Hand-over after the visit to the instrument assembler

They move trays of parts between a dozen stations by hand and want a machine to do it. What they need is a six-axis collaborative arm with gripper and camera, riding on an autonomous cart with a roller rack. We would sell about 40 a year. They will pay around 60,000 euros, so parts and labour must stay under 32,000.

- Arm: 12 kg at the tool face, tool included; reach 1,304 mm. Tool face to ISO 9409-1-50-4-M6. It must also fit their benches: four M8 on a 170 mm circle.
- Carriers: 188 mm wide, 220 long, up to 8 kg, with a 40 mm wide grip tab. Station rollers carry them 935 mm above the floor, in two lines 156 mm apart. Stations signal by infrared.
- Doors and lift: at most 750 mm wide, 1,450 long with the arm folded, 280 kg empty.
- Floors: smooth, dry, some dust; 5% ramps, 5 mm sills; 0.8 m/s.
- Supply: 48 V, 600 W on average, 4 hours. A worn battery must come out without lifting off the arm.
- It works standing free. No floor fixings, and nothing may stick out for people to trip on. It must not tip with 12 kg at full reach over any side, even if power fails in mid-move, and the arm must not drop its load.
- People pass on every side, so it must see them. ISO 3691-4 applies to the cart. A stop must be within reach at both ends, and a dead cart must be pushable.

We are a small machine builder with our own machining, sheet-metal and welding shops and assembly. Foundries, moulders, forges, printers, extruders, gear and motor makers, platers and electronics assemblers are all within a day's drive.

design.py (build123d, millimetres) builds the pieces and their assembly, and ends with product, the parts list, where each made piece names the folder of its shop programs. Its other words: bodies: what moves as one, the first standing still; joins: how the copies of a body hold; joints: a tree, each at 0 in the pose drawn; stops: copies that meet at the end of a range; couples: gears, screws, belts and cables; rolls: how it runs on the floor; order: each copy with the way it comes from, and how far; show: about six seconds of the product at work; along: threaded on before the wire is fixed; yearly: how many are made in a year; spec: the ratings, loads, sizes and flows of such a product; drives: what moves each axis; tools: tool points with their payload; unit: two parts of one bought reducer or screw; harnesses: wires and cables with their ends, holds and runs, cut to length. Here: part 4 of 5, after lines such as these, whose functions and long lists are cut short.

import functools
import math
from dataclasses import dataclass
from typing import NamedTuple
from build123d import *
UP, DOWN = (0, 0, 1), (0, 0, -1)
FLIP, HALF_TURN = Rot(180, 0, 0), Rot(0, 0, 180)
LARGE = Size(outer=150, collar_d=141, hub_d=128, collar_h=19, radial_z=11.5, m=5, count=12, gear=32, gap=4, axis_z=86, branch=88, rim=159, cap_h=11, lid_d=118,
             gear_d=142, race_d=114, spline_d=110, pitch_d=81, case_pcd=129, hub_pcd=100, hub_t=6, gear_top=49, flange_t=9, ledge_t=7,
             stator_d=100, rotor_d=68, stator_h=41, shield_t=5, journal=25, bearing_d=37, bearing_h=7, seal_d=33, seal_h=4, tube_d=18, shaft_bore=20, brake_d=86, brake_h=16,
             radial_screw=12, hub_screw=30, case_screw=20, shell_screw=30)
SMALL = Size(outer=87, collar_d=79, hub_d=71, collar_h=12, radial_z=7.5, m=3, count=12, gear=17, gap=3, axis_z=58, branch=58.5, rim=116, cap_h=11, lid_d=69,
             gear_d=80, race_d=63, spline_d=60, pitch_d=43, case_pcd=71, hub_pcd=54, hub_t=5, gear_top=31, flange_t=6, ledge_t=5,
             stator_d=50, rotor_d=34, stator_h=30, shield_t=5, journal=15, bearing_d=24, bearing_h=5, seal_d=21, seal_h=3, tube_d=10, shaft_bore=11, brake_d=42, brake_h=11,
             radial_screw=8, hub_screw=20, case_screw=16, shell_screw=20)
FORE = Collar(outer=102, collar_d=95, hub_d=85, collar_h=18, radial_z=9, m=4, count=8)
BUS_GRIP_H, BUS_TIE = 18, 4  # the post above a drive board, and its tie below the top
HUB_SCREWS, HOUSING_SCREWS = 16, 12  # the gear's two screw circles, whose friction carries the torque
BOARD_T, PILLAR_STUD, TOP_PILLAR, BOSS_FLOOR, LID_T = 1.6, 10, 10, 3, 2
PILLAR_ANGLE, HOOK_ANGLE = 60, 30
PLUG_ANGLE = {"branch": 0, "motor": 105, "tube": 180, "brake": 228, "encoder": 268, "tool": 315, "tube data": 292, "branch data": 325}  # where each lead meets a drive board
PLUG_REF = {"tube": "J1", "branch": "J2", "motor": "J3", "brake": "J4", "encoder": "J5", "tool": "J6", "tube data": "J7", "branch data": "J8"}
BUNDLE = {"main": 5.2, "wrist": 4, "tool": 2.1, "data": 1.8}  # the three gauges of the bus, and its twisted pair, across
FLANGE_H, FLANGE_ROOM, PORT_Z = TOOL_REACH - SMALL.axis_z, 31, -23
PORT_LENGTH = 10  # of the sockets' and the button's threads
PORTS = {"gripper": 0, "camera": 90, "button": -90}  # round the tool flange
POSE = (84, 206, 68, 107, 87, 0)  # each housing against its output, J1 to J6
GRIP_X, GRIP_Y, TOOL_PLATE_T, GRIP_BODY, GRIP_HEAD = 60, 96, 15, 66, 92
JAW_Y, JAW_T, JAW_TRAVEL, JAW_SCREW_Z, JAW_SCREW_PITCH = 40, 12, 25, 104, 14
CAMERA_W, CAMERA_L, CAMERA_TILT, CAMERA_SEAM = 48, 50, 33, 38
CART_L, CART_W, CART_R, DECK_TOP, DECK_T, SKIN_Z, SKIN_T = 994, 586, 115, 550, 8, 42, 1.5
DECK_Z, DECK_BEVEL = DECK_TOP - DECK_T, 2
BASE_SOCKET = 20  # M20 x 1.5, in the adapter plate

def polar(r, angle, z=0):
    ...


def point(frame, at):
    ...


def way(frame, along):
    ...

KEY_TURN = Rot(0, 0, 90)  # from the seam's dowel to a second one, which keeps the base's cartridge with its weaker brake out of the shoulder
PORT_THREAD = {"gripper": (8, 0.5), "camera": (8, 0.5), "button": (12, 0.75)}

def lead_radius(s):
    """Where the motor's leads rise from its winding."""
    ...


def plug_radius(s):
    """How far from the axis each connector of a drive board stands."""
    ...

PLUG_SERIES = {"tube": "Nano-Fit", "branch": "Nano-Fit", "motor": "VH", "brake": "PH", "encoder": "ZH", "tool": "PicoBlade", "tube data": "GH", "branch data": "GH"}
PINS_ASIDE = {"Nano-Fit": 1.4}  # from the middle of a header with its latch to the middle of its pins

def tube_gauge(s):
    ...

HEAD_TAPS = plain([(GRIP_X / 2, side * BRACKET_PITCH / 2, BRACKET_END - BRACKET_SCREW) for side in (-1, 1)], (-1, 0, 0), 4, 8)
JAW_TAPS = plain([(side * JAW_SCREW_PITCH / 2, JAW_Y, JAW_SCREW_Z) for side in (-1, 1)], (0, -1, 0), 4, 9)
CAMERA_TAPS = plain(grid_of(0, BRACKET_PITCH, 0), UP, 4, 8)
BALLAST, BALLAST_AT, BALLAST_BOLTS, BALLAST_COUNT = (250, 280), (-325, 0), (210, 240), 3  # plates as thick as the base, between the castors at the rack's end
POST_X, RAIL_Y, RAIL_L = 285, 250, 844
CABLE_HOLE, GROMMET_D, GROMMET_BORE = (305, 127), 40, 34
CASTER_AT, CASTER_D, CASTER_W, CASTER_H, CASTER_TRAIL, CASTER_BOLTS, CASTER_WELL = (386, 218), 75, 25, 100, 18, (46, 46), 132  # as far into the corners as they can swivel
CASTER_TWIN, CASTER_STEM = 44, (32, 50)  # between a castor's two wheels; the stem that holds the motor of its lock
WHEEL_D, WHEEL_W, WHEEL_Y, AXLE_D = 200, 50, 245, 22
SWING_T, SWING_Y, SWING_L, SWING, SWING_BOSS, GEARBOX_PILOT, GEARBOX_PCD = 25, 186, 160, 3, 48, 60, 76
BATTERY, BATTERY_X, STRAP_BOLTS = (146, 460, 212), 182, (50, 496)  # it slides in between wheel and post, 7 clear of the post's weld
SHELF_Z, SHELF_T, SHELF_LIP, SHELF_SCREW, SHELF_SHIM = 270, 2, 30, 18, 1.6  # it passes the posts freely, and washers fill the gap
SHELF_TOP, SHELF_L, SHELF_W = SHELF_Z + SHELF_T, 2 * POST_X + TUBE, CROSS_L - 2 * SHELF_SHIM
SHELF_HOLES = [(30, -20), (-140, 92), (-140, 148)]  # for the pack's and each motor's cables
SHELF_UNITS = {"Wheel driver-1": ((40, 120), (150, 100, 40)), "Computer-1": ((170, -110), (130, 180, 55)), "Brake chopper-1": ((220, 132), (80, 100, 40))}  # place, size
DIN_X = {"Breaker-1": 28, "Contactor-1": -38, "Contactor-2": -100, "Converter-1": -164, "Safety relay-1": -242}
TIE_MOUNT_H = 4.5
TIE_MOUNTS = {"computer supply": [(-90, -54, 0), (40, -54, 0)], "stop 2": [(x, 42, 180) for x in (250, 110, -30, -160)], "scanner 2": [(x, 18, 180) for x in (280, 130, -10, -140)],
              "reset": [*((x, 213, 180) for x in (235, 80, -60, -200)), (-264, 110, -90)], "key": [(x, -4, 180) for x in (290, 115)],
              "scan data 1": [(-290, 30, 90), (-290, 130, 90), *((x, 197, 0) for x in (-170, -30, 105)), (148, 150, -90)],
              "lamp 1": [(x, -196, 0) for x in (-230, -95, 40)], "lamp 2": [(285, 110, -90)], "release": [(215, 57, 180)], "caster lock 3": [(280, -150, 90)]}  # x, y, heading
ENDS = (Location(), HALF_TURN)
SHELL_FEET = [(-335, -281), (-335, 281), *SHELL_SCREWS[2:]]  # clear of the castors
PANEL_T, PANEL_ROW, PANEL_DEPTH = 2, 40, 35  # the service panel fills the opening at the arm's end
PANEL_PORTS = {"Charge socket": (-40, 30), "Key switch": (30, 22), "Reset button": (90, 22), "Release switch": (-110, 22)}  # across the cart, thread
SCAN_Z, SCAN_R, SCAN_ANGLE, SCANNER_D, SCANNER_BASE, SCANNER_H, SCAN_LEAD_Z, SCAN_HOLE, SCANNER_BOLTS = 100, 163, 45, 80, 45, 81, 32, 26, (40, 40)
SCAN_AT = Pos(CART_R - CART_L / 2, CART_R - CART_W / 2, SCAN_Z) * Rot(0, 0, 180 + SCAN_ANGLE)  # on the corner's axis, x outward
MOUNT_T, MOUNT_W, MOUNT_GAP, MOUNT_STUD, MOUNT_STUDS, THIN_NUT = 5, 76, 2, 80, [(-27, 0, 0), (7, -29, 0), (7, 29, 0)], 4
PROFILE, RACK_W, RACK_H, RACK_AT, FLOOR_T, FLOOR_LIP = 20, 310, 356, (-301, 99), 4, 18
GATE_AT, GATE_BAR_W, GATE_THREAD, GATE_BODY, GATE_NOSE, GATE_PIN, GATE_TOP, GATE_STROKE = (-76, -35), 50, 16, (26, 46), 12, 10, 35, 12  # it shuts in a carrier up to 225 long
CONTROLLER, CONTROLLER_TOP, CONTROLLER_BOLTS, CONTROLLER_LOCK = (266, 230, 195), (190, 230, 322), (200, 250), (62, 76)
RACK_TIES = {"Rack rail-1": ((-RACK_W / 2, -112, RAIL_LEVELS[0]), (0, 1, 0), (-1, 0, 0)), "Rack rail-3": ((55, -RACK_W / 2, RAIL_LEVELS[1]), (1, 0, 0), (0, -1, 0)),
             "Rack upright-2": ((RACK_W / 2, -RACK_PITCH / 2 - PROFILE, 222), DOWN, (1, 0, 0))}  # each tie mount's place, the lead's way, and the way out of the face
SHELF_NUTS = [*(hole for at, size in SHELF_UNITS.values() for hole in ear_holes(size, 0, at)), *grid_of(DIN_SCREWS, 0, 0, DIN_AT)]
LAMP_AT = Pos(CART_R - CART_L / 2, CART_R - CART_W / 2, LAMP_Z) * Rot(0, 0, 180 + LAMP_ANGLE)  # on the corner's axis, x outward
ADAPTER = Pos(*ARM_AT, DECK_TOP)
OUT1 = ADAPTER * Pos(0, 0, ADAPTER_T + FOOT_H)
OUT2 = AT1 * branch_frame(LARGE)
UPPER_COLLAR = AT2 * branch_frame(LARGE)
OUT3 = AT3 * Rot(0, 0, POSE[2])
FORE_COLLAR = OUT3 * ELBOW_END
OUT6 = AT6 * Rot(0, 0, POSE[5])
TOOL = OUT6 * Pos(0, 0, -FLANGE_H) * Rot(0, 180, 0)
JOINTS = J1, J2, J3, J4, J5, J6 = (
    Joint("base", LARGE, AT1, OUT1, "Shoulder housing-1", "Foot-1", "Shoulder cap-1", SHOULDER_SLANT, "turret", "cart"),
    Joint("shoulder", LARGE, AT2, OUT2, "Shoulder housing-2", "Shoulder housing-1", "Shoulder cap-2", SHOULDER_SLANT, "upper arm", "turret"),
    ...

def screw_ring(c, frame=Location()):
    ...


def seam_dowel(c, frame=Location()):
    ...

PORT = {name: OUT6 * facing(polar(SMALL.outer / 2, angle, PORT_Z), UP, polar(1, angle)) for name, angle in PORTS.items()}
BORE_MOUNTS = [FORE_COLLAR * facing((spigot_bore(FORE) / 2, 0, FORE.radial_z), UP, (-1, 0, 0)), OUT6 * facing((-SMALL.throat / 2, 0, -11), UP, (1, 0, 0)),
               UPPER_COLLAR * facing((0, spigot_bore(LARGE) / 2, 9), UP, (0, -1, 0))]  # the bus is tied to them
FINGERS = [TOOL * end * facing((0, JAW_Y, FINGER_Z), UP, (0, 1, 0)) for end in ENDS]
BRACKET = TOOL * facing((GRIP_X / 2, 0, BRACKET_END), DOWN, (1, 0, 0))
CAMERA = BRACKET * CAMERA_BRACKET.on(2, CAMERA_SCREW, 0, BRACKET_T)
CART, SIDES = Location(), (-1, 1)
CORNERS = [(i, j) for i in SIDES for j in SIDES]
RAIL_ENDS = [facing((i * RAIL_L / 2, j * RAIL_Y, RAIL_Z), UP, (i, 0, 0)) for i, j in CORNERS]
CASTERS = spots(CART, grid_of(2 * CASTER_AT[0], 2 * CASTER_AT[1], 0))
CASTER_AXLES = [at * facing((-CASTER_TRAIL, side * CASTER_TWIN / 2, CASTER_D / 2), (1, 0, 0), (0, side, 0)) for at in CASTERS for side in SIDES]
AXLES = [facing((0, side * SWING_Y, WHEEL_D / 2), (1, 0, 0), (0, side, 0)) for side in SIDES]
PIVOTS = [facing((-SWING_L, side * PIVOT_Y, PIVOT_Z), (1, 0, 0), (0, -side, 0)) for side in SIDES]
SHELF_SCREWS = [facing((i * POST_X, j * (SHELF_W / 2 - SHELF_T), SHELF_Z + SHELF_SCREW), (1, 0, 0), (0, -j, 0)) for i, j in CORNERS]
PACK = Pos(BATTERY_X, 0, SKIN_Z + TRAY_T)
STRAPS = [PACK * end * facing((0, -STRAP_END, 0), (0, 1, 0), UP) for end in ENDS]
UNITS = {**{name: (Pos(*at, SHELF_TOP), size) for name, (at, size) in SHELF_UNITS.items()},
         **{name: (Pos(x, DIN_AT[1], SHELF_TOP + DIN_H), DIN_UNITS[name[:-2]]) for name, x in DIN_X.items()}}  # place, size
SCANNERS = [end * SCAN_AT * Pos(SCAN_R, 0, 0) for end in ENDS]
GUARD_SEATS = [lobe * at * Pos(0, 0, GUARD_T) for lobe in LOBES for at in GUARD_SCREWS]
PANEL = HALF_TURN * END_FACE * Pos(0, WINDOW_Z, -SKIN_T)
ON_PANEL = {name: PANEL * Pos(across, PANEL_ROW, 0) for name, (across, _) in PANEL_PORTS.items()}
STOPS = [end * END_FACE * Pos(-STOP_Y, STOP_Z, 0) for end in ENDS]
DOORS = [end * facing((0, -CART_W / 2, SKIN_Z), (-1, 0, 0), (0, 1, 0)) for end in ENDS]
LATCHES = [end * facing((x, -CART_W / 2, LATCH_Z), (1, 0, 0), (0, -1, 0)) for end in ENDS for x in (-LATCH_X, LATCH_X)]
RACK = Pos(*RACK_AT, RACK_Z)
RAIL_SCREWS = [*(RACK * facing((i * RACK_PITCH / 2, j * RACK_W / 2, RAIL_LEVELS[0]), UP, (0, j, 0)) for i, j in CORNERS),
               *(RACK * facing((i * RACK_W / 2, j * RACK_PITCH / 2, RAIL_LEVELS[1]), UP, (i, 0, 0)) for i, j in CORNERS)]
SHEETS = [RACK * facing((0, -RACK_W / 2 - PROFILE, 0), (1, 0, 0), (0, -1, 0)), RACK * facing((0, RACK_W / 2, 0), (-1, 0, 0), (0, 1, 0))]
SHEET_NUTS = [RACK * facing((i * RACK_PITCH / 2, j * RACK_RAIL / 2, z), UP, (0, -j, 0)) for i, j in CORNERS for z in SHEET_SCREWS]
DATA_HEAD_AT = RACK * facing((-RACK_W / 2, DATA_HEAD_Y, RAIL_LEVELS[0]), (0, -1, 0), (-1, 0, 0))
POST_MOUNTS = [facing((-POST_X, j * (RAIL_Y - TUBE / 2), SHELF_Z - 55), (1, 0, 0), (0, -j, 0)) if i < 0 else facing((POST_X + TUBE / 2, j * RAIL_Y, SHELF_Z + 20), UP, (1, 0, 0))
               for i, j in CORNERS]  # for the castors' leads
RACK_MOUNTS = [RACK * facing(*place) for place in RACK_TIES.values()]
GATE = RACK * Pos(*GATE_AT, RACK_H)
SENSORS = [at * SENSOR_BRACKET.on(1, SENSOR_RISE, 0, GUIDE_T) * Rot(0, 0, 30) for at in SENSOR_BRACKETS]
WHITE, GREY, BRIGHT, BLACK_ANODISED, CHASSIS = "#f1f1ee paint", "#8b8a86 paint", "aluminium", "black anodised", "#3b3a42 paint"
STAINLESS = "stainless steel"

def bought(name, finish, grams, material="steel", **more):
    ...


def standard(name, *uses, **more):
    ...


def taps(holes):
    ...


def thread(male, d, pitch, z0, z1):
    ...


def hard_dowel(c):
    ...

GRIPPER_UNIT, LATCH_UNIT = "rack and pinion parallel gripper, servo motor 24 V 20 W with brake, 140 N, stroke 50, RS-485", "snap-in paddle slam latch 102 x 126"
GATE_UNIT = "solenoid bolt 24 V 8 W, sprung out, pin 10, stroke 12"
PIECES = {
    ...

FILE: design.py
    **{name: bought(what, finish, grams, "PA6", threads=[thread(True, PANEL_PORTS[name][1], 1, 0, -16)]) for name, what, finish, grams in (
        ("Charge socket", "touch-proof charging socket 48 V 30 A with cap", "black plastic", 60), ("Key switch", "key switch 22, off and on", "chrome", 50), ("Reset button", "push button 22, blue", "#2a5db0 plastic", 30),
        ("Release switch", "selector switch 22, yellow, two positions", "#e2b714 plastic", 35))},
    **{name: bought(f"ring nut M{d} x 1", "black plastic", 3, "PA6", threads=[thread(False, d, 1, -PANEL_T, -PANEL_T - 6)]) for name, d in (("Charge nut", 30), ("Panel nut", 22))},
    "Gate solenoid": bought(GATE_UNIT, "black paint", 140, threads=[thread(True, GATE_THREAD, 1, 0, GATE_NOSE)]), "Gate pin": bought(GATE_UNIT, "steel", 45),
    "Gate nut": bought("lock nut M16 x 1", "zinc steel", 8, threads=[thread(False, GATE_THREAD, 1, 0, 5)]),
    "Upper arm dowel": hard_dowel(LARGE), "Forearm dowel": hard_dowel(FORE), "Key dowel": hard_dowel(LARGE),
    "Stop button": bought("emergency stop button 40, two NC contacts", "#e03a24 plastic", 60, "PA6", threads=[thread(True, 22, 1, 0, -16)]),
    "Stop nut": bought("ring nut M22 x 1", "black plastic", 3, "PA6", threads=[thread(False, 22, 1, -3, -9)]),
    "Status lamp": bought("LED corner lamp 24 V 1 W", "#b4dcc8 plastic", 25, "PC"),
    "Latch": bought(LATCH_UNIT, "#2c2c30 plastic", 90, "PA6"), "Latch paddle": bought(LATCH_UNIT, "#3d3d42 plastic", 30, "PA6"),
    **dict.fromkeys(("Tie mount", "Rack tie mount", "Beam tie mount", "Post tie mount"), bought("self-adhesive cable tie mount 19 x 19", "white plastic", 1, "PA6")),
    "Bore tie mount": bought("cable tie mount 12 x 12 with a curved base, for bonding", "black plastic", 0.4, "PA6"),
    "Shelf grommet": bought("grommet 40 for 2 sheet", "black rubber", 4, "rubber EPDM"), "Deck grommet": bought("grommet 40 for 8 plate", "black rubber", 6, "rubber EPDM"),
    "Skin grommet": bought("grommet 26 for 1.5 sheet", "black rubber", 2, "rubber EPDM"),
    "Base socket": bought("M23 panel socket, 17 poles of 9 A, with potted leads", "nickel", 70, "brass", threads=[thread(True, BASE_SOCKET, 1.5, 0, -12)]),
    "Tool socket": bought("M8 panel socket, 4 poles", "nickel", 5, "brass", threads=[thread(True, *PORT_THREAD["gripper"], 0, -PORT_LENGTH)]),
    "Teach button": bought("lit push button 12, green", "#5fd39a plastic", 6, "PC", threads=[thread(True, *PORT_THREAD["button"], 0, -PORT_LENGTH)]),
    "Tool board spacer": bought("spacer 3.2 x 6 x 3", "white plastic", 0.1, "PA6"),
    "Gripper body": bought(GRIPPER_UNIT, "#66727f paint", 620, "aluminium", threads=taps(HEAD_TAPS)), "Gripper head": bought(GRIPPER_UNIT, BLACK_ANODISED, 240, "aluminium"),
    "Gripper pinion": bought(GRIPPER_UNIT, "steel", 5), "Gripper jaw": bought(GRIPPER_UNIT, "blackened steel", 70, threads=taps(JAW_TAPS)),
    "Camera": bought("smart camera 24 V 5 W with ring light, RS-485", "#2e2d31 paint", 220, "aluminium", threads=taps(CAMERA_TAPS)),
    "Roller track": bought("wheel conveyor track 28 x 400, rollers 19", "zinc steel", 480),
    "Mount screw": bought(f"threaded stud DIN 976-1 M8 x {MOUNT_STUD}, 8.8", "zinc steel", 26, threads=[thread(True, 8, 1.25, 0, -MOUNT_STUD)]),
    "Slot nut": bought("slot nut M5 for a 6 slot", "zinc steel", 2, threads=[thread(False, 5, 0.8, 0, -3.5)]), "Rod clamp": bought("cross clamp 10 with wing screw and stop pin", "chrome", 45),
    "Sensor": bought("photoelectric sensor M12, 24 V", "nickel", 30, "brass", threads=[thread(True, 12, 1, 0, -12)]),
    "Data head": bought("infrared data transmitter 24 V 1 W, parallel inputs and outputs, with lead", "black plastic", 60, "PBT-GF30"),
    "Sensor nut": bought("sensor nut M12 x 1", "nickel", 4, "brass", threads=[thread(False, 12, 1, 0, 4)]),

    "Keyboard base": bought("keyboard computer", "#c8234a plastic", 240, "ABS", prop=True), "Keyboard top": bought("keyboard computer", "white plastic", 145, "ABS", prop=True),
    "Gamepad": bought("wireless game controller", "#b9b9bd plastic", 285, "ABS", prop=True), "Power bank": bought("USB power bank", "black plastic", 110, "ABS", prop=True),
    "Pendant": bought("teach pendant", "#3a3b3f plastic", 1000, "ABS", prop=True), "Pendant bumper": bought("teach pendant", "#6aa338 plastic", 70, "ABS", prop=True),
    "Pendant lead": bought("pendant lead, coiled", "black plastic", 260, "PVC", prop=True),
    **standard("ISO4762 M10x80", "Adapter bolt", finish="blackened steel"), **standard("ISO7089 M10", "Adapter washer", finish="blackened steel"), **standard("ISO4032 M10", "Adapter nut"),
    **standard("ISO7089 M6", "Shelf washer"), **standard("ISO4035 M8", "Mount nut"), **standard("ISO7380 M6x12", "Guard screw"),
    **standard("ISO4762 M8x30", "Foot screw"), **standard("ISO4762 M8x20", "Axle screw"), **standard("ISO4762 M8x55", "Ballast screw"),
    **standard("ISO4762 M6x35", "Gearbox screw"), **standard("ISO4762 M6x16", "Tool screw", "Strap screw", "Pad screw"), **standard("ISO4762 M6x12", "Caster screw"), **standard("ISO4762 M5x10", "Skin foot screw"),
    **standard("ISO4762 M4x35", "Gripper screw"), **standard("ISO4762 M4x12", "Finger screw", finish="blackened steel"), **standard("ISO4762 M3x10", "Tool board screw"),
    **standard("ISO10642 M6x20", "Deck screw", finish=STAINLESS), **standard("ISO10642 M5x16", "Post screw", "Upper arm screw"), **standard("ISO10642 M4x12", "Forearm screw"),
    **standard("ISO10642 M4x12", "Skin top screw", finish=STAINLESS), **standard("ISO7380 M6x16", "Shelf screw"), **standard("ISO7380 M5x50", "Near sheet screw", finish=STAINLESS),
    **standard("ISO7380 M5x30", "Rail screw", "Far sheet screw", finish=STAINLESS), **standard("ISO7380 M5x12", "Sensor bracket screw", "Rod screw", finish=STAINLESS),
    **standard("ISO7380 M5x10", "Door stud", "Floor screw"), **standard("ISO7380 M5x8", "Track screw", finish=STAINLESS), **standard("ISO7380 M4x10", "Camera screw", finish="blackened steel"), **standard("ISO7380 M4x8", "Unit screw"),
    **standard("ISO7380 M4x12", "Controller screw", "Scanner screw"), **standard("ISO4032 M5", "Sheet nut", "Sensor bracket nut"), **standard("CLINCH M4", "Shelf nut", "Skin nut"),
    **standard("ISO2338 6x20", "Tool dowel"), **standard("ISO2338 8x30", "Foot dowel"),
}


# ---- What moves as one, and what joins it
def each(piece, count, first=1):
    return [f"{piece}-{first + k}" for k in range(count)]


def housing_side(j):
    single = ("Outer race", "Flexspline", "Motor case", "Shaft seal", "Stator", "Wave washer", "End shield", "Lead grommet", "Brake", "Encoder reader", "Tube bush", "Drive board",
              "Bus grip", "Cap gasket", "Lid gasket", "Lid")
    threes = ("Case screw", "Pillar", "Brake screw", "Top pillar", "Cap screw")
    return [j.housing, j.cap, *map(j.one, single), *(copy for part in threes for copy in j.all(part, 3)), *j.all("Bearing outer ring", 2), *j.all("Housing screw", HOUSING_SCREWS)]


def output_side(j):
    single = ("Seam ring", "Output hub", "Seam dowel", "Cable tube", "Tube felt", "Circular spline", "Inner race", "Output encoder ring")
    return [*map(j.one, single), *j.all("Cable guard", 2), *j.all("Radial screw", j.size.count), *j.all("Hub screw", HUB_SCREWS)]


def rotor_side(j):
    return [*map(j.one, ("Motor shaft", "Wave generator", "Rotor", "Brake hub", "Brake disc", "Motor encoder ring")), *j.all("Bearing inner ring", 2)]


def joint_joins(j):
    front, rear = j.all("Bearing outer ring", 2)
    bonded = [("Stator", "Motor case"), ("Rotor", "Motor shaft"), ("Wave generator", "Motor shaft"), ("Brake hub", "Motor shaft"), ("Motor encoder ring", "Motor shaft"),
              ("Bus grip", "Drive board"), ("Output encoder ring", "Cable tube"), ("Tube bush", "Encoder reader"), ("Lead grommet", "End shield")]
    return [*([j.one(a), j.one(b), "glue"] for a, b in bonded), *([guard, j.one("Cable tube"), "glue"] for guard in j.all("Cable guard", 2)),
            *([j.one(a), j.one(b), "press"] for a, b in (("Shaft seal", "Motor case"), ("Cable tube", "Output hub"), ("Seam dowel", "Output hub"))),
            *([inner, j.one("Motor shaft"), "press"] for inner in j.all("Bearing inner ring", 2)), [front, j.one("Motor case"), "glue"], [rear, j.one("End shield"), "glue"]]


WHEELS = {"near": 1, "far": 2}
MOUNTS = each("Tie mount", sum(map(len, TIE_MOUNTS.values())))
BODIES = {
    "cart": ["Base plate-1"],
    "turret": [*housing_side(J1), *output_side(J2)],
    "upper arm": [*housing_side(J2), *housing_side(J3), *each("Upper arm screw", LARGE.count), "Upper arm dowel-1", "Upper arm band-1", "Bore tie mount-3"],
    "forearm": ["Elbow-1", *output_side(J3), *housing_side(J4), *each("Forearm screw", FORE.count), "Forearm dowel-1", "Forearm band-1", "Bore tie mount-1"],
    "inner wrist": [*housing_side(J5), *output_side(J4)],
    "outer wrist": [*housing_side(J6), *output_side(J5)],
    "hand": ["Tool flange-1", "Bore tie mount-2", *output_side(J6), "Tool board-1", *each("Tool board spacer", 2), *each("Tool board screw", 2), *each("Tool socket", 2), "Teach button-1", "Tool dowel-1",
             "Tool plate-1", *each("Tool screw", 4), "Gripper body-1", "Gripper head-1", *each("Gripper screw", 4), "Camera bracket-1", "Camera-1", *each("Camera screw", 4)],
    "pinion": ["Gripper pinion-1"],
    "gate": ["Gate pin-1"],
    **{f"finger {k}": [f"Gripper jaw-{k}", f"Finger-{k}", *each("Finger screw", 2, 2 * k - 1)] for k in (1, 2)},
    **{f"{j.name} rotor": rotor_side(j) for j in JOINTS},
    **{f"{side} swing arm": [f"Swing arm-{k}", f"Pivot bush-{k}", f"Wheel motor-{k}", *each("Gearbox screw", 4, 4 * k - 3), f"Caster pad-{k}", f"Caster plate-{k}", *each("Pad screw", 4, 4 * k - 3)]
       for side, k in WHEELS.items()},
    **{f"{side} wheel": [f"Drive wheel-{k}", f"Wheel shaft-{k}", f"Axle washer-{k}", f"Axle screw-{k}"] for side, k in WHEELS.items()},
    **{f"caster {part} {k + 1}": [f"Caster {part}-{k + 1}"] for part, places in (("fork", CASTERS), ("wheel", CASTER_AXLES)) for k in range(len(places))},
}
JOINS = [
    *([copy, "Base plate-1", "weld"] for copy in (*each("Frame post", 4), "Caster bridge-1", *each("Pivot post", 2), *each("Droop stop", 4))),  # MIG fillets, as are the next five
    *([f"Caster pad-{k}", f"Swing arm-{k}", "weld"] for k in (1, 2)),
    *([f"Frame post-{k + 1}", f"Frame rail-{k % 2 + 1}", "weld"] for k in range(4)),
    *([tube, rail, "weld"] for tube in (*each("Arm beam", 2), *each("Cross tube", 2)) for rail in each("Frame rail", 2)),
    *([f"Crush sleeve-{k + 1}", f"Arm beam-{k // 2 + 1}", "weld"] for k in range(4)),
    *([f"Striker-{k + 1}", f"Frame rail-{k // 2 + 1}", "weld"] for k in range(4)),
    *([f"Pivot bush-{k}", f"Swing arm-{k}", "press"] for k in (1, 2)), *([dowel, "Adapter plate-1", "press"] for dowel in each("Foot dowel", 2)),
    *([f"{link} dowel-1", f"{link}-1", "press"] for link in ("Upper arm", "Forearm")), ["Key dowel-1", J1.one("Output hub"), "press"],
    *([nut, "Shelf-1", "press"] for nut in each("Shelf nut", len(SHELF_NUTS))), *([f"Skin nut-{k + 1}", f"End shell-{k // 4 + 1}", "press"] for k in range(8)),
    *([f"Post rivet nut-{k}", f"Frame post-{k}", "crimp"] for k in range(1, 5)),  # each bulges behind the wall as it is set
    *([f"Rail rivet nut-{k + 1}", f"Frame rail-{k % 2 + 1}", "crimp"] for k in range(8)),
    *([f"Tube plug-{k + 1}", f"Frame rail-{k % 2 + 1}", "press"] for k in range(4)),  # by soft ribs
    *([mount, "Shelf-1", "glue"] for mount in MOUNTS), *([f"Rack tie mount-{k}", member, "glue"] for k, member in enumerate(RACK_TIES, 1)), ["Beam tie mount-1", "Arm beam-1", "glue"],
    *([f"Post tie mount-{k}", f"Frame post-{k}", "glue"] for k in range(1, 5)),
    *([f"Bore tie mount-{k}", link, "glue"] for k, link in enumerate(("Forearm-1", "Tool flange-1", "Upper arm-1"), 1)),
    *([f"Strap pad-{k}", f"Battery strap-{k}", "glue"] for k in (1, 2)),
    *([f"Door bumper-{k + 1}", f"Frame rail-{k // 2 + 1}", "glue"] for k in range(4)),
    *([unit, "DIN rail-1", "clamp"] for unit in DIN_X), *([clamp, "Rack rod-1", "clamp"] for clamp in each("Rod clamp", 2)),
    *([f"{piece}-{k}", f"End shell-{k}", "glue"] for piece in ("Stop well", "Status lamp") for k in (1, 2)), ["Window-1", "End shell-1", "glue"], ["Service panel-1", "End shell-2", "glue"],
    *([f"Latch-{k + 1}", f"Door-{k // 2 + 1}", "snap"] for k in range(4)),
    *([f"Latch-{k}", f"Striker-{k}", "snap"] for k in range(1, 5)),  # a sprung bolt: with both paddles lifted the door tips out and lifts off its studs
    *(join for j in JOINTS for join in joint_joins(j)), *([j.one("Lid"), j.cap, "snap"] for j in JOINTS),
    *([copy, "Deck-1", "rests"] for copy in ("Keyboard base-1", "Gamepad-1", "Power bank-1", "Pendant lead-1")), ["Pendant-1", "Pendant lead-1", "rests"],
]


def hinge(name, on, moves, frame, **more):
    return {"name": name, "type": "hinge", "on": on, "moves": moves, "at": point(frame, (0, 0, 0)), "axis": way(frame, UP), **more}


ELBOW_FOLD = 165  # each way from straight: the joint itself turns 360 each way, but further on the forearm meets the upper arm
RANGES = {**{j.name: [-360, 360] for j in JOINTS}, "elbow": [180 - POSE[2] - ELBOW_FOLD, 180 - POSE[2] + ELBOW_FOLD]}
AXES = [
    *(hinge(j.name, j.driven, j.body, j.at, range=RANGES[j.name]) for j in JOINTS[:2]),
    *(hinge(j.name, j.body, j.driven, j.at, range=RANGES[j.name]) for j in JOINTS[2:]),
    *(hinge(f"{j.name} rotor", j.body, f"{j.name} rotor", j.at) for j in JOINTS),
    *({"name": name, "type": "slide", "on": "hand", "moves": f"finger {k + 1}", "at": point(FINGERS[k], (0, 0, 0)), "axis": way(FINGERS[k], DOWN), "range": [0, JAW_TRAVEL]}
      for k, name in enumerate(("grip", "second jaw"))),
    hinge("gripper pinion", "hand", "pinion", TOOL),
    {"name": "gate", "type": "slide", "on": "cart", "moves": "gate", "at": point(GATE, (0, 0, 0)), "axis": DOWN, "range": [0, GATE_STROKE]},
    *(hinge(f"{side} swing", "cart", f"{side} swing arm", PIVOTS[k - 1], range=[-SWING, SWING]) for side, k in WHEELS.items()),
    *(hinge(f"{side} wheel", f"{side} swing arm", f"{side} wheel", AXLES[k - 1], axis=(0, 1, 0)) for side, k in WHEELS.items()),
    *(hinge(f"caster swivel {k + 1}", on, f"caster fork {k + 1}", CASTERS[k]) for k, on in enumerate(("near swing arm", "far swing arm", "cart", "cart"))),
    *(hinge(f"caster wheel {k + 1}", f"caster fork {k // 2 + 1}", f"caster wheel {k + 1}", at, axis=(0, 1, 0)) for k, at in enumerate(CASTER_AXLES)),
]


# ---- Order of assembly
def put(what, frame=CART, side=UP, travel=60, **more):
    return {"put": [what] if isinstance(what, str) else list(what), "from": way(frame, side), "travel": travel, **more}


def led(what, *moves):
    return {"put": [what], "path": moves}


def one_by_one(names, frames, travel=30):
    return [put(name, frame, UP, travel) for name, frame in zip(names, frames)]


def group(name, first, *steps):
    return {"group": name, "steps": [{"put": [first]}, *steps]}


def cartridge_steps(j):
    """Gear, motor, brake and encoders, built and run in on the bench."""
    at, one = j.at, j.one
    front, rear = zip(j.all("Bearing inner ring", 2), j.all("Bearing outer ring", 2))
    return [
        group(f"{j.name} rotor", one("Motor shaft"), put(one("Rotor"), at, UP, 80), put(front, at, DOWN), put(rear, at)),
        group(f"{j.name} hub", one("Output hub"), put(one("Cable tube"), at, UP, 30), put(one("Tube felt"), at, UP, 140), put(one("Seam dowel"), seam_dowel(j.size, j.out), UP, 20),
              *([put("Key dowel-1", seam_dowel(LARGE, OUT1 * KEY_TURN), UP, 20)] if j is J1 else [])),
        group(f"{j.name} shield", one("End shield"), put(one("Lead grommet"), at, UP, 20)),
        group(f"{j.name} reader", one("Encoder reader"), put(one("Tube bush"), at, UP, 20)),
        group(f"{j.name} cartridge", one("Motor case"), put(one("Shaft seal"), at, DOWN, 20), put(one("Stator"), at), put(f"@{j.name} rotor", at, UP, 110),
              put(one("Wave washer"), at), put(f"@{j.name} shield", at), put(map(one, ("Brake", "Brake disc", "Brake hub")), at), put(one("Motor encoder ring"), at, UP, 20),
              put(map(one, ("Flexspline", "Outer race", "Inner race", "Circular spline", "Wave generator")), at, DOWN), put(j.all("Case screw", 3), at, UP, 80),
              put(f"@{j.name} hub", at, DOWN, 140), put(j.all("Hub screw", HUB_SCREWS), at, DOWN, 40), put(f"@{j.name} reader", at, UP, 30), put(j.all("Brake screw", 3), at, UP, 40),
              put(one("Output encoder ring"), at, UP, 20), *one_by_one(j.all("Cable guard", 2), (at * FLIP, at), 20), put(j.all("Pillar", 3), at)),
    ]


def seam_steps(j):
    """The cartridge goes into the link's collar; the housing slides over it and covers slot and screws."""
    s, at = j.size, j.at
    return [put(j.one("Seam ring"), at, UP, 30), put(f"@{j.name} cartridge", at, UP, 40),
            *one_by_one(j.all("Radial screw", s.count), screw_ring(s, j.out), 20), put(j.housing, at, UP, 150),
            put(j.all("Housing screw", HOUSING_SCREWS), at, UP, 150), put(j.one("Drive board"), at), put(j.one("Bus grip"), at, UP, 20), put(j.all("Top pillar", 3), at)]


def cap_steps(j):
    rim = j.at * Rot(0, -j.slant, 0)
    return [put(j.one("Cap gasket"), rim, UP, 20), put(j.cap, j.at, UP, 45), put(j.all("Cap screw", 3), j.at, UP, 45), put(j.one("Lid gasket"), rim, UP, 20), put(j.one("Lid"), rim, UP, 20)]


def wheel_steps(side, k):
    axle, pivot = AXLES[k - 1], PIVOTS[k - 1]
    return [group(f"{side} rocker", f"Swing arm-{k}", put(f"Caster pad-{k}", side=DOWN)),
            group(f"{side} drive", f"@{side} rocker", put(f"Pivot bush-{k}", axle), put((f"Wheel motor-{k}", f"Wheel shaft-{k}"), axle, DOWN, 90), put(each("Gearbox screw", 4, 4 * k - 3), axle),
                  put(f"Drive wheel-{k}", axle), put(f"Axle washer-{k}", axle), put(f"Axle screw-{k}", axle)),
            led(f"@{side} drive", (0, 0, 110), way(axle, (0, 0, -60)), (-700, 0, 0)), led(f"Pivot bolt-{k}", way(pivot, (0, 0, 100)), (-400, 0, 0))]


def shell_steps(k):
    end, stop = ENDS[k - 1], STOPS[k - 1]
    return [group(f"end {k}", f"End shell-{k}", put(each("Skin nut", 4, 4 * k - 3), side=DOWN, travel=10), put(("Window-1", "@panel")[k - 1], stop, DOWN), put(f"Stop well-{k}", stop),
                  put(f"Stop button-{k}", stop, UP, 80), put(f"Stop nut-{k}", stop, DOWN), put(f"Status lamp-{k}", end * LAMP_AT, (-1, 0, 0), 20),
                  put(f"Skin grommet-{k}", end * SCAN_AT, X, 20)),
            put(f"@end {k}", stop, UP, 200),
            *(led(screw, (0, 0, 370), way(end, (-330 - x, -y / 2, 0)), (0, 0, 200)) for screw, (x, y) in zip(each("Skin foot screw", 4, 4 * k - 3), SHELL_FEET))]


def scanner_steps(k):
    """The scan plane is levelled by the nuts on both sides of the lobe before the guard goes on."""
    at, (locking, upper, lower) = SCANNERS[k - 1], (each("Mount nut", 3, 9 * k - n) for n in (8, 5, 2))
    return [group(f"scanner {k}", f"Scanner mount-{k}", put(f"Scanner-{k}", at, X, 100), put(each("Scanner screw", 4, 4 * k - 3), side=DOWN, travel=30),
                  put(each("Mount screw", 3, 3 * k - 2), side=DOWN), put(locking, side=DOWN, travel=MOUNT_STUD), put(upper, side=DOWN)),
            put(f"@scanner {k}"), put(lower, side=DOWN, travel=15), put(f"Scanner guard-{k}", at, X, 110), *one_by_one(each("Guard screw", 3, 3 * k - 2), GUARD_SEATS[3 * k - 3:])]


def strap_steps(k):
    """The far strap stays as the pack's end stop, and the tray as its guide; only the near strap comes off when a worn pack is changed."""
    outward = way(STRAPS[k - 1], (-120, 0, 0))
    return [group(f"strap {k}", f"Battery strap-{k}", put(f"Strap pad-{k}", side=DOWN, travel=20)), led(f"@strap {k}", (0, 0, 1), outward),
            *(led(screw, (0, 0, 40), outward) for screw in each("Strap screw", 2, 2 * k - 1))]


def door_steps(k):
    door = DOORS[k - 1]
    return [group(f"door {k}", f"Door-{k}", *(put((f"Latch-{n}", f"Latch paddle-{n}"), door, DOWN) for n in (2 * k - 1, 2 * k))),
            put(f"@door {k}", door, (0, 0.6, -0.8), 60, turn={"at": point(door, (0, 0, 0)), "axis": way(door, (-1, 0, 0)), "angle": 15})]


X, Y = (1, 0, 0), (0, 1, 0)
ORDER = [
    {"put": ["Base plate-1"]}, put((*each("Pivot post", 2), *each("Droop stop", 4))), put(each("Frame post", 4)), put("Caster bridge-1"), put(each("Frame rail", 2)),
    put((*each("Arm beam", 2), *each("Cross tube", 2))), put((*each("Striker", 4), *each("Crush sleeve", 4)), side=DOWN),
    put(each("Rail rivet nut", 8)), *one_by_one(each("Post rivet nut", 4), SHELF_SCREWS), *one_by_one(each("Tube plug", 4), RAIL_ENDS), *one_by_one(each("Door bumper", 4), LATCHES),
    put("Beam tie mount-1", side=DOWN), *one_by_one(each("Post tie mount", 4), POST_MOUNTS), *(step for side, k in WHEELS.items() for step in wheel_steps(side, k)),
    *(put((f"Caster plate-{k}", f"Caster fork-{k}", *each("Caster wheel", 2, 2 * k - 1)), side=DOWN, travel=170) for k in range(1, 5)), put((*each("Caster screw", 8), *each("Pad screw", 8))),
    *(put(plate) for plate in each("Ballast plate", BALLAST_COUNT)), put(each("Ballast screw", 4)),
    put("Battery tray-1", side=Y, travel=580), *strap_steps(2), put(each("Door stud", 4)),
    group("shelf", "Shelf-1", put(each("Shelf nut", len(SHELF_NUTS)), side=DOWN), put(each("Shelf grommet", len(SHELF_HOLES))), put((*SHELF_UNITS, "DIN rail-1")),
          put(each("Unit screw", len(SHELF_NUTS)), travel=100), put(DIN_X), put(MOUNTS)),
    put("@shelf", side=X, travel=950), put(each("Shelf washer", 4), travel=30), *one_by_one(each("Shelf screw", 4), SHELF_SCREWS),
    group("panel", "Service panel-1", put((f"{name}-1" for name in PANEL_PORTS), PANEL), put(("Charge nut-1", *each("Panel nut", 3)), PANEL, DOWN)), *shell_steps(1), *shell_steps(2),
    *scanner_steps(1), *scanner_steps(2), put("Deck-1"), put(each("Deck screw", 8)), put(each("Skin top screw", 8)), put("Deck grommet-1"),
    group("adapter", "Adapter plate-1", put("Base socket-1", side=DOWN), put(each("Foot dowel", 2))), put("@adapter"), put(each("Adapter washer", 4)), put(each("Adapter bolt", 4), travel=90),
    *(led(nut, (0, 0, -40), (-200, 0, 0), (0, -400, 0)) for nut in each("Adapter nut", 4)), put("Battery-1", side=(0, -1, 0), travel=560), *strap_steps(1),
    *(group(f"cross rail {k}", f"Rack rail-{k}", *(put(f"Slot nut-{n}", side=Y, travel=RACK_W) for n in nuts)) for k, nuts in ((1, (1, 2, 3, 16, 15, 4, 5)), (2, range(6, 15)))),
    group("rod", "Rack rod-1", put("Rod clamp-1", side=Y, travel=RACK_W), put("Rod clamp-2", side=Y, travel=RACK_W)),
    group("rack", "Rack floor-1", put(each("Rack post", 3, 2)), put("@rod", SHEETS[0]), put("Rack post-1", SHEETS[0]), put(each("Post screw", 4), side=DOWN), put("@cross rail 1"), put("@cross rail 2"),
          put(each("Rack rail", 2, 3)), *one_by_one(each("Rail screw", 8), RAIL_SCREWS, 40)),
    put("@rack"), *(led(f"Floor screw-{k + 1}", (0, 0, 30), (0, 80 * j, 0)) for k, (_, j) in enumerate(CORNERS)), put("Controller-1", side=X, travel=330), put(each("Controller screw", 4)),
    put(each("Rack upright", 2), SHEETS[0]), *one_by_one(("Near sheet-1", "Far sheet-1"), SHEETS), put(each("Near sheet screw", 4), SHEETS[0]), put((*each("Far sheet screw", 4), "Rod screw-1"), SHEETS[1]),
    *one_by_one(each("Sheet nut", 8), SHEET_NUTS, 12),
    group("near guide", "Near guide-1", put(each("Sensor bracket", 2)), put(each("Sensor bracket screw", 4)), put(each("Sensor bracket nut", 4), side=DOWN),
          put(each("Sensor", 2), SENSORS[0]), put(each("Sensor nut", 2), SENSORS[0], DOWN, 20)),
    group("gate", "Gate bar-1", put(("Gate solenoid-1", "Gate pin-1"), side=DOWN), put("Gate nut-1")),
    *one_by_one(each("Rack tie mount", len(RACK_TIES)), RACK_MOUNTS), put("@near guide"), put("@gate"), put(("Far guide-1", *each("Roller track", 2))), put(each("Track screw", 10)),
    put(each("End stop", 2), side=X), put(each("Track screw", 4, 11), side=X), put("Data head-1", DATA_HEAD_AT), put(each("Track screw", 2, 15), DATA_HEAD_AT),
    *(step for j in JOINTS for step in cartridge_steps(j)),
    put("Foot-1"), put(each("Foot screw", 4), travel=110), *seam_steps(J1), *seam_steps(J2),
    # Each band waits on its link's tube and is stretched over the screws once they are in
    group("outer arm", "Tool flange-1", *one_by_one(("Tool socket-1", "Tool socket-2", "Teach button-1"), PORT.values()), put(each("Tool board spacer", 2), OUT6), put("Tool board-1", OUT6),
          put(each("Tool board screw", 2), OUT6), put("Bore tie mount-2", OUT6), *seam_steps(J6), *seam_steps(J5), *seam_steps(J4), put("Bore tie mount-1", FORE_COLLAR, DOWN),
          put("Forearm dowel-1", seam_dowel(FORE, FORE_COLLAR), UP, 20), put("Elbow-1", FORE_COLLAR, DOWN, 40),
          *one_by_one(each("Forearm screw", FORE.count), screw_ring(FORE, FORE_COLLAR), 20), {"put": ["Forearm band-1"], "in_place": "opened"}, *seam_steps(J3),
          put("Bore tie mount-3", UPPER_COLLAR, DOWN), put("Upper arm dowel-1", seam_dowel(LARGE, UPPER_COLLAR), UP, 20)),
    put("@outer arm", UPPER_COLLAR, UP, 40), *one_by_one(each("Upper arm screw", LARGE.count), screw_ring(LARGE, UPPER_COLLAR), 20), {"put": ["Upper arm band-1"], "in_place": "opened"},
    *(step for j in JOINTS for step in cap_steps(j)),
    put("Tool dowel-1", TOOL), put("Tool plate-1", TOOL), put(each("Tool screw", 4), TOOL), put(("Gripper body-1", "Gripper head-1", "Gripper pinion-1", *each("Gripper jaw", 2)), TOOL),
    put(each("Gripper screw", 4), TOOL, UP, 100), *one_by_one(each("Finger", 2), FINGERS), *(put(each("Finger screw", 2, 2 * k + 1), FINGERS[k]) for k in range(2)),
    put("Camera bracket-1", BRACKET), put(each("Camera screw", 2), BRACKET, UP, 20), put("Camera-1", CAMERA, X, 70), put(each("Camera screw", 2, 3), CAMERA, DOWN, 20),
    *door_steps(1), *door_steps(2),
    put(("Keyboard base-1", "Keyboard top-1")), put(("Gamepad-1", "Power bank-1", "Pendant lead-1")), put(("Pendant-1", "Pendant bumper-1")),
]


# 48 V (54 when full): pack (30 A fuse, turned on by the key) > breaker 30 A > two contactors in series > arm controller (25 A) or wheel driver (17 A): the cart travels only with the arm folded and still.
# The brake chopper hangs behind the contactors, and from 56 V burns what the motors give back while the pack is cut off or full. The charging socket (20 A) lies ahead of the breaker.
# 48 V, arm: controller (25 A, 50 for two seconds) > base socket > base, shoulder and elbow boards on five pairs of AWG20 > 15 A fuse > wrist boards on five pairs of AWG24 > 1 A fuse > tool board.
# At rated torque and full speed a size 32 joint takes 18 A, the elbow 11 and a wrist 6; the controller plans their moves within the fuses. CAN runs beside the bus as a twisted pair, into J7 and J8.
# 24 V, cart: breaker > converter (6 A) > computer, safety relay and the wheel driver's brake stage; the relay feeds scanners, coils and the controller's logic, the computer the lamps. No stop cuts this rail.
# The brake stage locks the four castors while the arm works, and over CAN bars the arm unless all four report it, which they do only when trailing lengthwise. The release switch frees castors and wheel brakes and bars the drives, so that the cart can be pushed; with a flat pack their knobs and levers do.
# RESCUE, 48 V 0.5 A: made from the controller's logic supply, and live only while the pendant's enabling switch is held with the contactors open. It feeds the joints' processors and brakes but not their
# bridges; one brake at a time is then opened from the pendant, or by the button under that joint's lid.
# 24 V, tool: tool board (1.5 A fuse) > M8 sockets > gripper and camera, with an RS-485 line of their own. 12 V and 3.3 V are made on each board.
# Each joint's motor, brake and encoders plug into J3, J4 and J5 of its drive board, the teach button into J4 of the tool board.
# The wheel motors, with their brakes and encoders, plug into the wheel driver, the rack's two sensors, its gate and its data head into the controller.
# A scanner, whose field the relay picks by the wheels' speed, makes a protective stop on two channels: arm and wheels ramp down under power, and go on when the field is clear.
# A stop button, on the cart or the pendant, ramps them down and closes the brakes; 0.5 s later the relay takes the wheels' torque off (STO) and drops both contactors.
# It closes them again only at the reset button, and only if both mirror contacts have reported them open.
FREE_LENGTHS = {  # from plug to hold to plug
    "base motor": [90], "base brake": [65], "base encoder": [55], "shoulder motor": [90], "shoulder brake": [65], "shoulder encoder": [55], "elbow motor": [90],
    "elbow brake": [65], "elbow encoder": [55], "wrist 1 motor": [85], "wrist 1 brake": [60], "wrist 1 encoder": [50], "wrist 2 motor": [85], "wrist 2 brake": [60],
    "wrist 2 encoder": [50], "wrist 3 motor": [85], "wrist 3 brake": [60], "wrist 3 encoder": [50],
    "bus to base": [265, 43], "bus to shoulder": [85, 260, 42], "bus to elbow": [542, 125], "bus to wrist 1": [504, 265, 45], "bus to wrist 2": [60, 222, 32],
    "bus to wrist 3": [60, 216, 32], "bus to tool": [50, 190, 35], "data to base": [260, 28], "data to shoulder": [60, 265, 28], "data to elbow": [560, 150],
    "data to wrist 1": [520, 265, 28], "data to wrist 2": [50, 215, 31], "data to wrist 3": [50, 215, 31],
    "gripper port": [36], "camera port": [36], "button port": [36], "gripper lead": [295], "camera lead": [185], "pack": [240], "pack data": [180], "key": [195, 180, 200],
    "charging": [310, 305], "contactor feed": [100], "contactor link": [140], "converter feed": [270], "wheel supply": [160], "chopper": [62], "relay supply": [70],
    "computer supply": [80, 135, 57], "contactor 1 control": [320], "contactor 2 control": [160], "wheel bus": [80], "wheel stop": [275], "stop 1": [205],
    "stop 2": [300, 145, 145, 135, 165], "reset": [280, 160, 145, 145, 140, 190], "scanner 1": [345], "scanner 2": [415, 155, 145, 135, 145],
    "scan data 1": [425, 105, 160, 145, 140, 73, 160], "scan data 2": [490], "lamp 1": [345, 140, 140, 58], "lamp 2": [335, 150], "near wheel motor": [525],
    "near wheel encoder": [545], "far wheel motor": [530], "far wheel encoder": [515], "controller supply": [1115], "arm cable": [915], "gate lead": [115], "network": [825],
    "pendant lead": [68], "keyboard lead": [135], "caster lock 1": [140, 560], "caster lock 2": [140, 320], "caster lock 3": [180, 150, 370], "caster lock 4": [180, 310],
    "brake supply": [245], "release": [335, 97], "controller stops": [280, 1435], "sensor 1": [281, 125], "sensor 2": [341, 109], "station lead": [235, 227, 479],
}
BACK, NEAR = (-1, 0, 0), (0, -1, 0)
THREADED = {"fitted_in_place": True}  # the crimped contacts go into their housing once they are threaded through
POWER, CAN = ("+48V", "GND"), ("CANH", "CANL")
COLOURS = ("red", "black", "yellow", "green", "white", "blue", "brown", "grey", "pink", "violet", "orange", "red-blue", "grey-pink")
BRAKE_NETS, ENCODER_NETS = ("BRAKE_FEED", "BRAKE"), ("+3V3", "GND", "CLK", "DATA", "ENC_A", "ENC_B")
MOTOR_LEADS = {32: ("UUVVWW", "AWG18", 7), 25: ("UVW", "AWG18", 8.8), 17: ("UVW", "AWG22", 4.7)}  # phases, wire, amps in each


def wire_end(on, by, at, out, frame=CART, row=None):
    return {"on": on, "by": by, "at": point(frame, at), "out": way(frame, out), **({"row": way(frame, row)} if row else {}), **({"keyed": "coding pins"} if "pluggable" in by else {})}


def harness(name, after, first, via, last, cover=None, dressed=False, **content):
    """From one end to the other, by points and holds; a list of covers gives each stretch its own, and a braided stretch is dressed by hand."""
    lengths, holds = iter(FREE_LENGTHS.get(name, [0] * 9)), {}
    runs = [["a", next(lengths)]]
    for stop in via:
        if isinstance(stop, dict):
            hold = f"h{len(holds) + 1}"
            holds[hold] = stop
            runs[-1].append(hold)
            runs.append([hold, next(lengths)])
        else:
            runs[-1].append(stop)
    runs[-1].append("b")
    covers = cover if isinstance(cover, list) else [cover] * len(runs)
    return {"name": name, "after": after, "ends": {"a": first, "b": last}, "holds": holds,
            "runs": [{"via": run, **({"cover": sleeve} if sleeve else {}), "dressed": dressed or sleeve == "braid"} for run, sleeve in zip(runs, covers)], **content}


def wires(nets, size, amps, first=0, colours=COLOURS):
    return [[net, f"a.{k + 1}", f"b.{k + 1}", f"{size} {colours[k]}", amps] for k, net in enumerate(nets, first)]


def cable(kind, d, nets=(), amps=0.1, colour="black", colours=COLOURS):
    cores = [[net, str(k + 1), str(k + 1), colours[k], amps if net in (*POWER, "+24V", *"UVW") else 0.1] for k, net in enumerate(nets)]
    return [{"kind": f"{colour} {kind}", "d": d, "from": "a", "to": "b", **({"cores": cores} if cores else {"amps": amps})}]


def boarded(j):
    """The copy with which a joint's board is in place."""
    return j.all("Top pillar", 3)[-1]


def socket(j, use, **more):
    return {"board": j.one("Drive board"), "ref": PLUG_REF[use], **more}


def plug_top(s, use):
    return s.board_z + BOARD_T + {"VH": 16.5, "Nano-Fit": 13.5, "PH": 8, "GH": 7.5, "ZH": 6}[PLUG_SERIES[use]]


def over_the_edge(j, use):
    """Up between the board and the housing's wall, and over into the plug."""
    s, edge = j.size, j.size.board_d / 2 + 4
    return [point(j.at, polar(r, PLUG_ANGLE[use], z)) for r, z in ((edge, s.board_z), (edge, plug_top(s, use)), ((edge + plug_radius(s)[use]) / 2, plug_top(s, use) + 7))]


def joint_harnesses(j):
    s, after = j.size, boarded(j)

    def lead(part, use, r, z, out=None):
        return wire_end(j.one(part), "lead", (r, 0, z), out or X, j.at * Rot(0, 0, PLUG_ANGLE[use]), Y)

    phases, size, amps = MOTOR_LEADS[s.gear]
    beside_brake = point(j.at, polar(lead_radius(s), PLUG_ANGLE["motor"], s.brake_z + 2))
    return [harness(f"{j.name} motor", after, lead("Stator", "motor", lead_radius(s), s.stator_top, UP), [beside_brake, *over_the_edge(j, "motor")], socket(j, "motor", **THREADED),
                    wires=wires(phases, f"{size} PTFE", amps)),
            harness(f"{j.name} brake", after, lead("Brake", "brake", s.brake_d / 2, s.brake_top - 4), over_the_edge(j, "brake"), socket(j, "brake"), "twisted",
                    wires=wires(BRAKE_NETS, "AWG26 PTFE", 0.1)),
            harness(f"{j.name} encoder", after, lead("Encoder reader", "encoder", s.pilot_rim_d / 2, s.reader_top - 2), over_the_edge(j, "encoder"), socket(j, "encoder"), "twisted",
                    wires=wires(ENCODER_NETS, "AWG28 PTFE", 0.05))]


def beside(use, gauge):
    """How far from the bus its twisted pair lies."""
    return (BUNDLE[gauge] + BUNDLE["data"]) / 2 * use.endswith("data")


def up_the_tube(j, use):
    """Through the joint to the tie on the post above its board, and over into the plug."""
    s = j.size
    y, reach = -beside(use, tube_gauge(s)), plug_radius(s)[use]
    tie = {"tie": j.one("Bus grip"), "at": point(j.at, (0, y, s.grip_top - BUS_TIE)), "along": way(j.at, UP), "after": boarded(j)}
    return [*points(j.at, (0, y, -s.neck_h - 4), (0, 0.9 * y, s.tube_top - 20)), tie, point(j.at, polar((reach - y) / 2, PLUG_ANGLE[use], s.grip_top + (3 if y else 7)))]


def in_by_the_branch(j, use):
    """Round the motor to a tie on the nearest pillar, up past the board's edge, and over into the plug."""
    s, angle, top, gauge = j.size, -PILLAR_ANGLE, plug_top(j.size, use), tube_gauge(j.size)
    edge, at_pillar, plug = s.board_d / 2 + 4, j.at * Rot(0, 0, angle) * Pos(0, beside(use, gauge), 0), (PLUG_ANGLE[use] - angle) % 360
    tie = {"tie": j.all("Pillar", 3)[-1], "at": point(at_pillar, (s.pillar_pcd / 2 + 3.2 + BUNDLE[gauge] / 2, 0, s.brake_z + 10)), "along": way(j.at, UP), "after": boarded(j)}
    return [point(at_pillar, polar(edge + 1, -angle / 2, s.axis_z + 2)), tie, *points(at_pillar, polar(edge, plug / 8, s.board_z + 2), polar(plug_radius(s)[use] + 3, plug * 2 / 3, top + 5))]

def into_the_link(j, use):
    """From the plug square over the board's edge, where the flat lid leaves little room, and down into the link's tube."""
    s = j.size
    top, edge = plug_top(s, use) + (0.5 if s is SMALL else 2.5), (s.board_d + s.bore) / 4
    bend_r = 5.6 if s is SMALL else 7
    middle = plug_radius(s)[use] + PINS_ASIDE.get(PLUG_SERIES[use], 0) + bend_r
    over = [(min(middle + u, edge), 0, top + v) for u, v, _ in (polar(1.08 * bend_r, angle) for angle in range(158, 0, -45))]
    return [*points(j.at * Rot(0, 0, PLUG_ANGLE[use]), *over, (edge, 0, s.board_z - 2), (edge, 0, s.axis_z + 24)), point(j.at, (s.outer, -beside(use, "main"), s.axis_z + 6))]


BUS_WIRES = {"main": (5, "AWG20"), "wrist": (5, "AWG24"), "tool": (1, "AWG26")}  # pairs side by side, and their size
BUS_COLOURS = {"+48V": "red", "GND": "black", "RESCUE": "orange", "CANH": "yellow", "CANL": "green"}


def bus_nets(gauge, plus="+48V"):
    pairs = BUS_WIRES[gauge][0]
    return [plus, "GND", *CAN] if gauge == "tool" else [plus] * pairs + ["RESCUE"] + ["GND"] * pairs


BASE_POLES = [*bus_nets("main"), *CAN]  # one list for the base socket and the arm cable's plugs: 1 to 5 +48V, 6 RESCUE, 7 to 11 GND, 12 CANH, 13 CANL, the screens on the shell


def bus(gauge, amps, plus="+48V"):
    """Thin fine-stranded PTFE wires, loose side by side. A full turn is taken by 160 along the axis at the shoulder and 120 in a wrist: 2250 and 3000 degrees a metre, of 2550 and 3440 that they bear."""
    pairs, size = BUS_WIRES[gauge]
    kinds = {**dict.fromkeys(POWER, (f"{size} PTFE flex", round(amps / pairs, 2))), "RESCUE": ("AWG26 PTFE flex", 0.5), **dict.fromkeys(CAN, ("AWG26 PTFE flex", 0.05))}
    return [[name, f"a.{k}", f"b.{k}", f"{kinds[net][0]} {BUS_COLOURS[net]}", kinds[net][1]] for k, (net, name) in enumerate(zip(bus_nets(gauge), bus_nets(gauge, plus)), 1)]


def can_pair(first=1):
    return [[net, f"a.{first + k}", f"b.{k + 1}", f"AWG26 PTFE flex {BUS_COLOURS[net]}", 0.05] for k, net in enumerate(CAN)]


def tool_lead(name, unit, ref, nets, amps, colours=COLOURS):
    via = [point(OUT6, polar(r, PORTS[name], z)) for r, z in ((26, PORT_Z + 3), (17, PORT_Z + 11))]
    return harness(f"{name} port", "Tool board screw-2", wire_end(unit, "lead", (0, 0, -PORT_LENGTH), DOWN, PORT[name], Y), via, {"board": "Tool board-1", "ref": ref, **THREADED},
                   wires=wires(nets, "AWG26 PTFE", amps, colours=colours))


def points(frame, *places):
    return [point(frame, at) for at in places]


ARM_JOINED = "Upper arm band-1"
TOOL_NETS, M8_COLOURS = ("+24V", "RS485_A", "GND", "RS485_B"), ("brown", "white", "blue", "black")  # four-pole M8, IEC 60947-5-2: the supply on 1 and 3, signals on 2 and 4


def bore_hold(k, gauge, along=X, use=""):
    return {"tie": f"Bore tie mount-{k}", "at": point(BORE_MOUNTS[k - 1], (0, beside(use, gauge), TIE_MOUNT_H + BUNDLE[gauge] / 2 + 0.5)), "along": way(BORE_MOUNTS[k - 1], along)}


def arm_chain(line):
    """The bus, or its data pair, from the base socket to the last wrist. Each length is laid while its link is still open; the next cartridge is slid over its free end, and the plug's housing goes on above the board."""
    data = line == "data"
    tube, branch = ("tube data", "branch data") if data else ("tube", "branch")

    def length(to, after, first, via, last, power, cover=None, pole=1):
        return harness(f"{line} to {to.name}", after, first, via, last, "twisted" if data else cover, wires=can_pair(pole) if data else power)

    def plugged(j, use):
        return socket(j, use, after=boarded(j), **THREADED)

    aside = beside(tube, "main")
    return [length(J1, boarded(J1), wire_end("Base socket-1", "lead", (1.5 * aside, 0, 12), UP, ADAPTER, Y), [point(OUT1, (aside, 14, -58)), *up_the_tube(J1, tube)], socket(J1, tube, **THREADED),
                   bus("main", 25), pole=BASE_POLES.index(CAN[0]) + 1),
            length(J2, boarded(J1), socket(J1, branch), [*in_by_the_branch(J1, branch)[::-1], point(OUT2, (16, -aside, -26)), *up_the_tube(J2, tube)], plugged(J2, tube), bus("main", 25)),
            length(J3, "Bore tie mount-3", socket(J3, branch), [*into_the_link(J3, branch), bore_hold(3, "main", use=tube), *over_the_edge(J2, branch)], socket(J2, branch, after=ARM_JOINED, **THREADED),
                   bus("main", 25), ["braid", None]),
            length(J4, "Bore tie mount-1", socket(J4, branch), [*into_the_link(J4, branch), bore_hold(1, "wrist", use=tube), point(OUT3, (15, 0, -45)), *up_the_tube(J3, tube)], plugged(J3, tube),
                   bus("wrist", 15, "+48V>ONWARD"), ["braid", None, None]),
            *(length(to, boarded(to), socket(to, branch), [*in_by_the_branch(to, branch)[::-1], *points(j.out, (14, -22, -10), (22, 0, -11), (10, 5, -20)), *up_the_tube(j, tube)], plugged(j, tube),
                     bus("wrist", amps)) for j, to, amps in ((J4, J5, 13), (J5, J6, 7)))]


ARM_HARNESSES = [
    *(lead for j in JOINTS for lead in joint_harnesses(j)), *arm_chain("bus"), *arm_chain("data"),
    harness("bus to tool", "Bore tie mount-2", {"board": "Tool board-1", "ref": "J1"}, [point(OUT6, (-16, -16, -12)), bore_hold(2, "tool", Y), *points(OUT6, (-18, 19, -11), (2, 13, -16)), *up_the_tube(J6, "tool")],
            socket(J6, "tool", after=boarded(J6), **THREADED), "twisted", wires=bus("tool", 0.7, "+48V>TOOL")),
    tool_lead("gripper", "Tool socket-1", "J2", TOOL_NETS, 0.85, M8_COLOURS), tool_lead("camera", "Tool socket-2", "J3", TOOL_NETS, 0.2, M8_COLOURS),
    tool_lead("button", "Teach button-1", "J4", ("TEACH", "GND", "LAMP"), 0.01),
    harness("gripper lead", "Camera screw-4", wire_end("Tool socket-1", "M8 4", (0, 0, 6), UP, PORT["gripper"]), points(TOOL, (-112, 3, 8), (-120, 30, 55), (-85, 62, 88), (-30, 86, 78)),
            wire_end("Gripper body-1", "lead", (0, GRIP_Y / 2, 55), Y, TOOL), cables=cable("4x0.25 cable", 4.5, TOOL_NETS, 0.85, colours=M8_COLOURS)),
    harness("camera lead", "Camera screw-4", wire_end("Tool socket-2", "M8 4", (0, 0, 6), UP, PORT["camera"]), points(TOOL, (22, 108, -3), (62, 85, 34)),
            wire_end("Camera-1", "lead", (0, CAMERA_W / 2, 16), Y, CAMERA), cables=cable("4x0.14 cable", 3.6, TOOL_NETS, 0.2, colours=M8_COLOURS)),
]


def tied(name, d):
    """The holds of a cable on its tie mounts."""
    first = sum(len(places) for places in list(TIE_MOUNTS.values())[:list(TIE_MOUNTS).index(name)])
    return [{"tie": f"Tie mount-{first + k + 1}", "at": (x, y, SHELF_TOP + TIE_MOUNT_H + d / 2 + 0.1), "along": polar(1, heading)} for k, (x, y, heading) in enumerate(TIE_MOUNTS[name])]


def on_mount(name, frame, d, across=0):
    return {"tie": name, "at": point(frame, (0, across, TIE_MOUNT_H + d / 2 + 0.1)), "along": way(frame, X)}


def rack_hold(k, d, across=0):
    return on_mount(f"Rack tie mount-{k}", RACK_MOUNTS[k - 1], d, across)


def on_unit(name, by, side, along, z):
    """A socket or terminal in one side of a unit on the shelf, or of the controller."""
    frame, size = UNITS.get(name, (RACK, CONTROLLER))
    return wire_end(name, by, (side[0] * size[0] / 2 or along, side[1] * size[1] / 2 or along, z), side, frame, Y if side[0] else X)


def on_shoulder(name, side, along=0):
    """The upper terminals of a unit on the rail."""
    frame, size = UNITS[name]
    return wire_end(name, "ferrule", (along, side[1] * 32, size[2] - 14), UP, frame, X)


def scanner_harness(name, k, across, via, last, lead):
    """A scanner's lead comes in through the skin and rises clear of the castor."""
    at, inside = SCANNERS[k - 1], CART_R - SCAN_R
    rising = points(at, (inside - 12, across, SCAN_LEAD_Z + 1), (inside - 48, 3 * across, SCAN_LEAD_Z + 60))
    return harness(name, WIRED, wire_end(f"Scanner-{k}", "lead", (-SCANNER_D / 2 - 0.5, across, SCAN_LEAD_Z), BACK, at), [*rising, *via], last, cables=lead)


def behind_panel(name):
    return wire_end(f"{name}-1", "lead", (0, 0, -PANEL_DEPTH), DOWN, ON_PANEL[name])


def on_pack(by, y):
    return wire_end("Battery-1", by, (-BATTERY[0] / 2, y, 170), BACK, PACK, Y)


def up_through_shelf(dx, dy):
    return [(SHELF_HOLES[0][0] + dx, SHELF_HOLES[0][1] + dy, z) for z in (SHELF_Z - 15, SHELF_TOP)]


def across_deck(y, z, dx, dy):
    """From the controller, between pendant and keyboard, and down through the deck's grommet."""
    x1, y1 = CABLE_HOLE[0] + dx, CABLE_HOLE[1] + dy
    return [(0, y, z), (90, y + 6, z), (x1 - 110, y1 - 76, z + 20), (x1 - 36, y1 - 30, DECK_TOP + 44), (x1, y1, DECK_Z)]


def coiled(x, y, z, r, start, sweep, rise):
    """A lead's spare length, in one upright turn that moves aside as it goes."""
    return [(x + u, y + rise * k / 10, z + v) for k in range(11) for u, v, _ in [polar(r, start + sweep * k / 10)]]


def wheel_harnesses(side, k):
    sign, (x, y), (driver, size) = 2 * k - 3, SHELF_HOLES[k], UNITS["Wheel driver-1"]
    return [harness(f"{side} wheel {use}", WIRED, wire_end(f"Wheel motor-{k}", "lead", (-40, sign * out_y, WHEEL_D / 2 + 10), BACK), [(x - dx, y - 6, SHELF_Z - 25), (x - dx, y, SHELF_TOP), (x + 60, y + 8, SHELF_TOP + 112 + dx)],
                    wire_end("Wheel driver-1", plug, (-at_x, sign * 22, size[2]), UP, driver, Y), cables=lead)
            for use, out_y, dx, at_x, plug, lead in (("motor", 25, -6, 62, "pluggable 5.08 5", cable("5x1.5 screened cable", 9.3, (*"UVW", "BRAKE+", "BRAKE-"), 10, "orange")),
                                                     ("encoder", 50, 7, 42, "Micro-Fit 2x3", cable("6x0.14 screened cable", 5.2, ("+5V", "GND", "CLK+", "CLK-", "DATA+", "DATA-"))))]


def lock_harness(k):
    """From a castor's stem by a tie on the nearest post to the wheel driver; those of the rockers come up through the shelf with their motor's cables."""
    (i, j), (driver, size), name = CORNERS[k - 1], UNITS["Wheel driver-1"], f"caster lock {k}"
    tie = on_mount(f"Post tie mount-{k}", POST_MOUNTS[k - 1], 4.5)
    if i < 0:
        x, y = SHELF_HOLES[k]
        via = [tie, (x - 6, y + 8, SHELF_Z - 28), (x, y + 11, SHELF_TOP), (x + 35, y + 14, SHELF_TOP + 36)]
        last = on_unit("Wheel driver-1", FOUR_WAY, BACK, 22 + 11 * j, 22)
    else:
        via = [tie, (POST_X + 15, j * (RAIL_Y - 40), SHELF_Z + 55), *((*tied(name, 4.5), (255, -10, SHELF_TOP + 45)) if j < 0 else ())]
        last = wire_end("Wheel driver-1", FOUR_WAY, (62, 32 * j, size[2]), UP, driver, Y)
    return harness(name, WIRED, wire_end(f"Caster plate-{k}", "lead", (9, 0, CASTER_H + CASTER_STEM[1]), UP, CASTERS[k - 1]), via, last, cables=cable("4x0.25 cable", 4.5, (*LOW_VOLTS, "LOCK", "LOCKED"), 0.4))


WIRED, RACKED, RELAY = "Deck grommet-1", "Track screw-16", "Safety relay-1"
LOW_VOLTS, CONTACTS, GUARDED = ("+24V", "GND"), ("NC1", "NC1_BACK", "NC2", "NC2_BACK"), ("+24V", "GND", "OSSD1", "OSSD2", "FIELD_A1", "FIELD_A2", "FIELD_B1", "FIELD_B2")
SENSOR_NETS, TWO_WAY, FOUR_WAY, EIGHT_WAY = (*LOW_VOLTS, "SEEN"), "pluggable 3.81 2", "pluggable 3.81 4", "pluggable 3.81 8"
ARM_STOPS = (*LOW_VOLTS, "STOP1", "STOP2", "GUARD1", "GUARD2", "PENDANT1", "PENDANT2")
WHEEL_STOPS = ("RAMP", "GND", "STO1", "STO2", "SLOW1", "SLOW2")
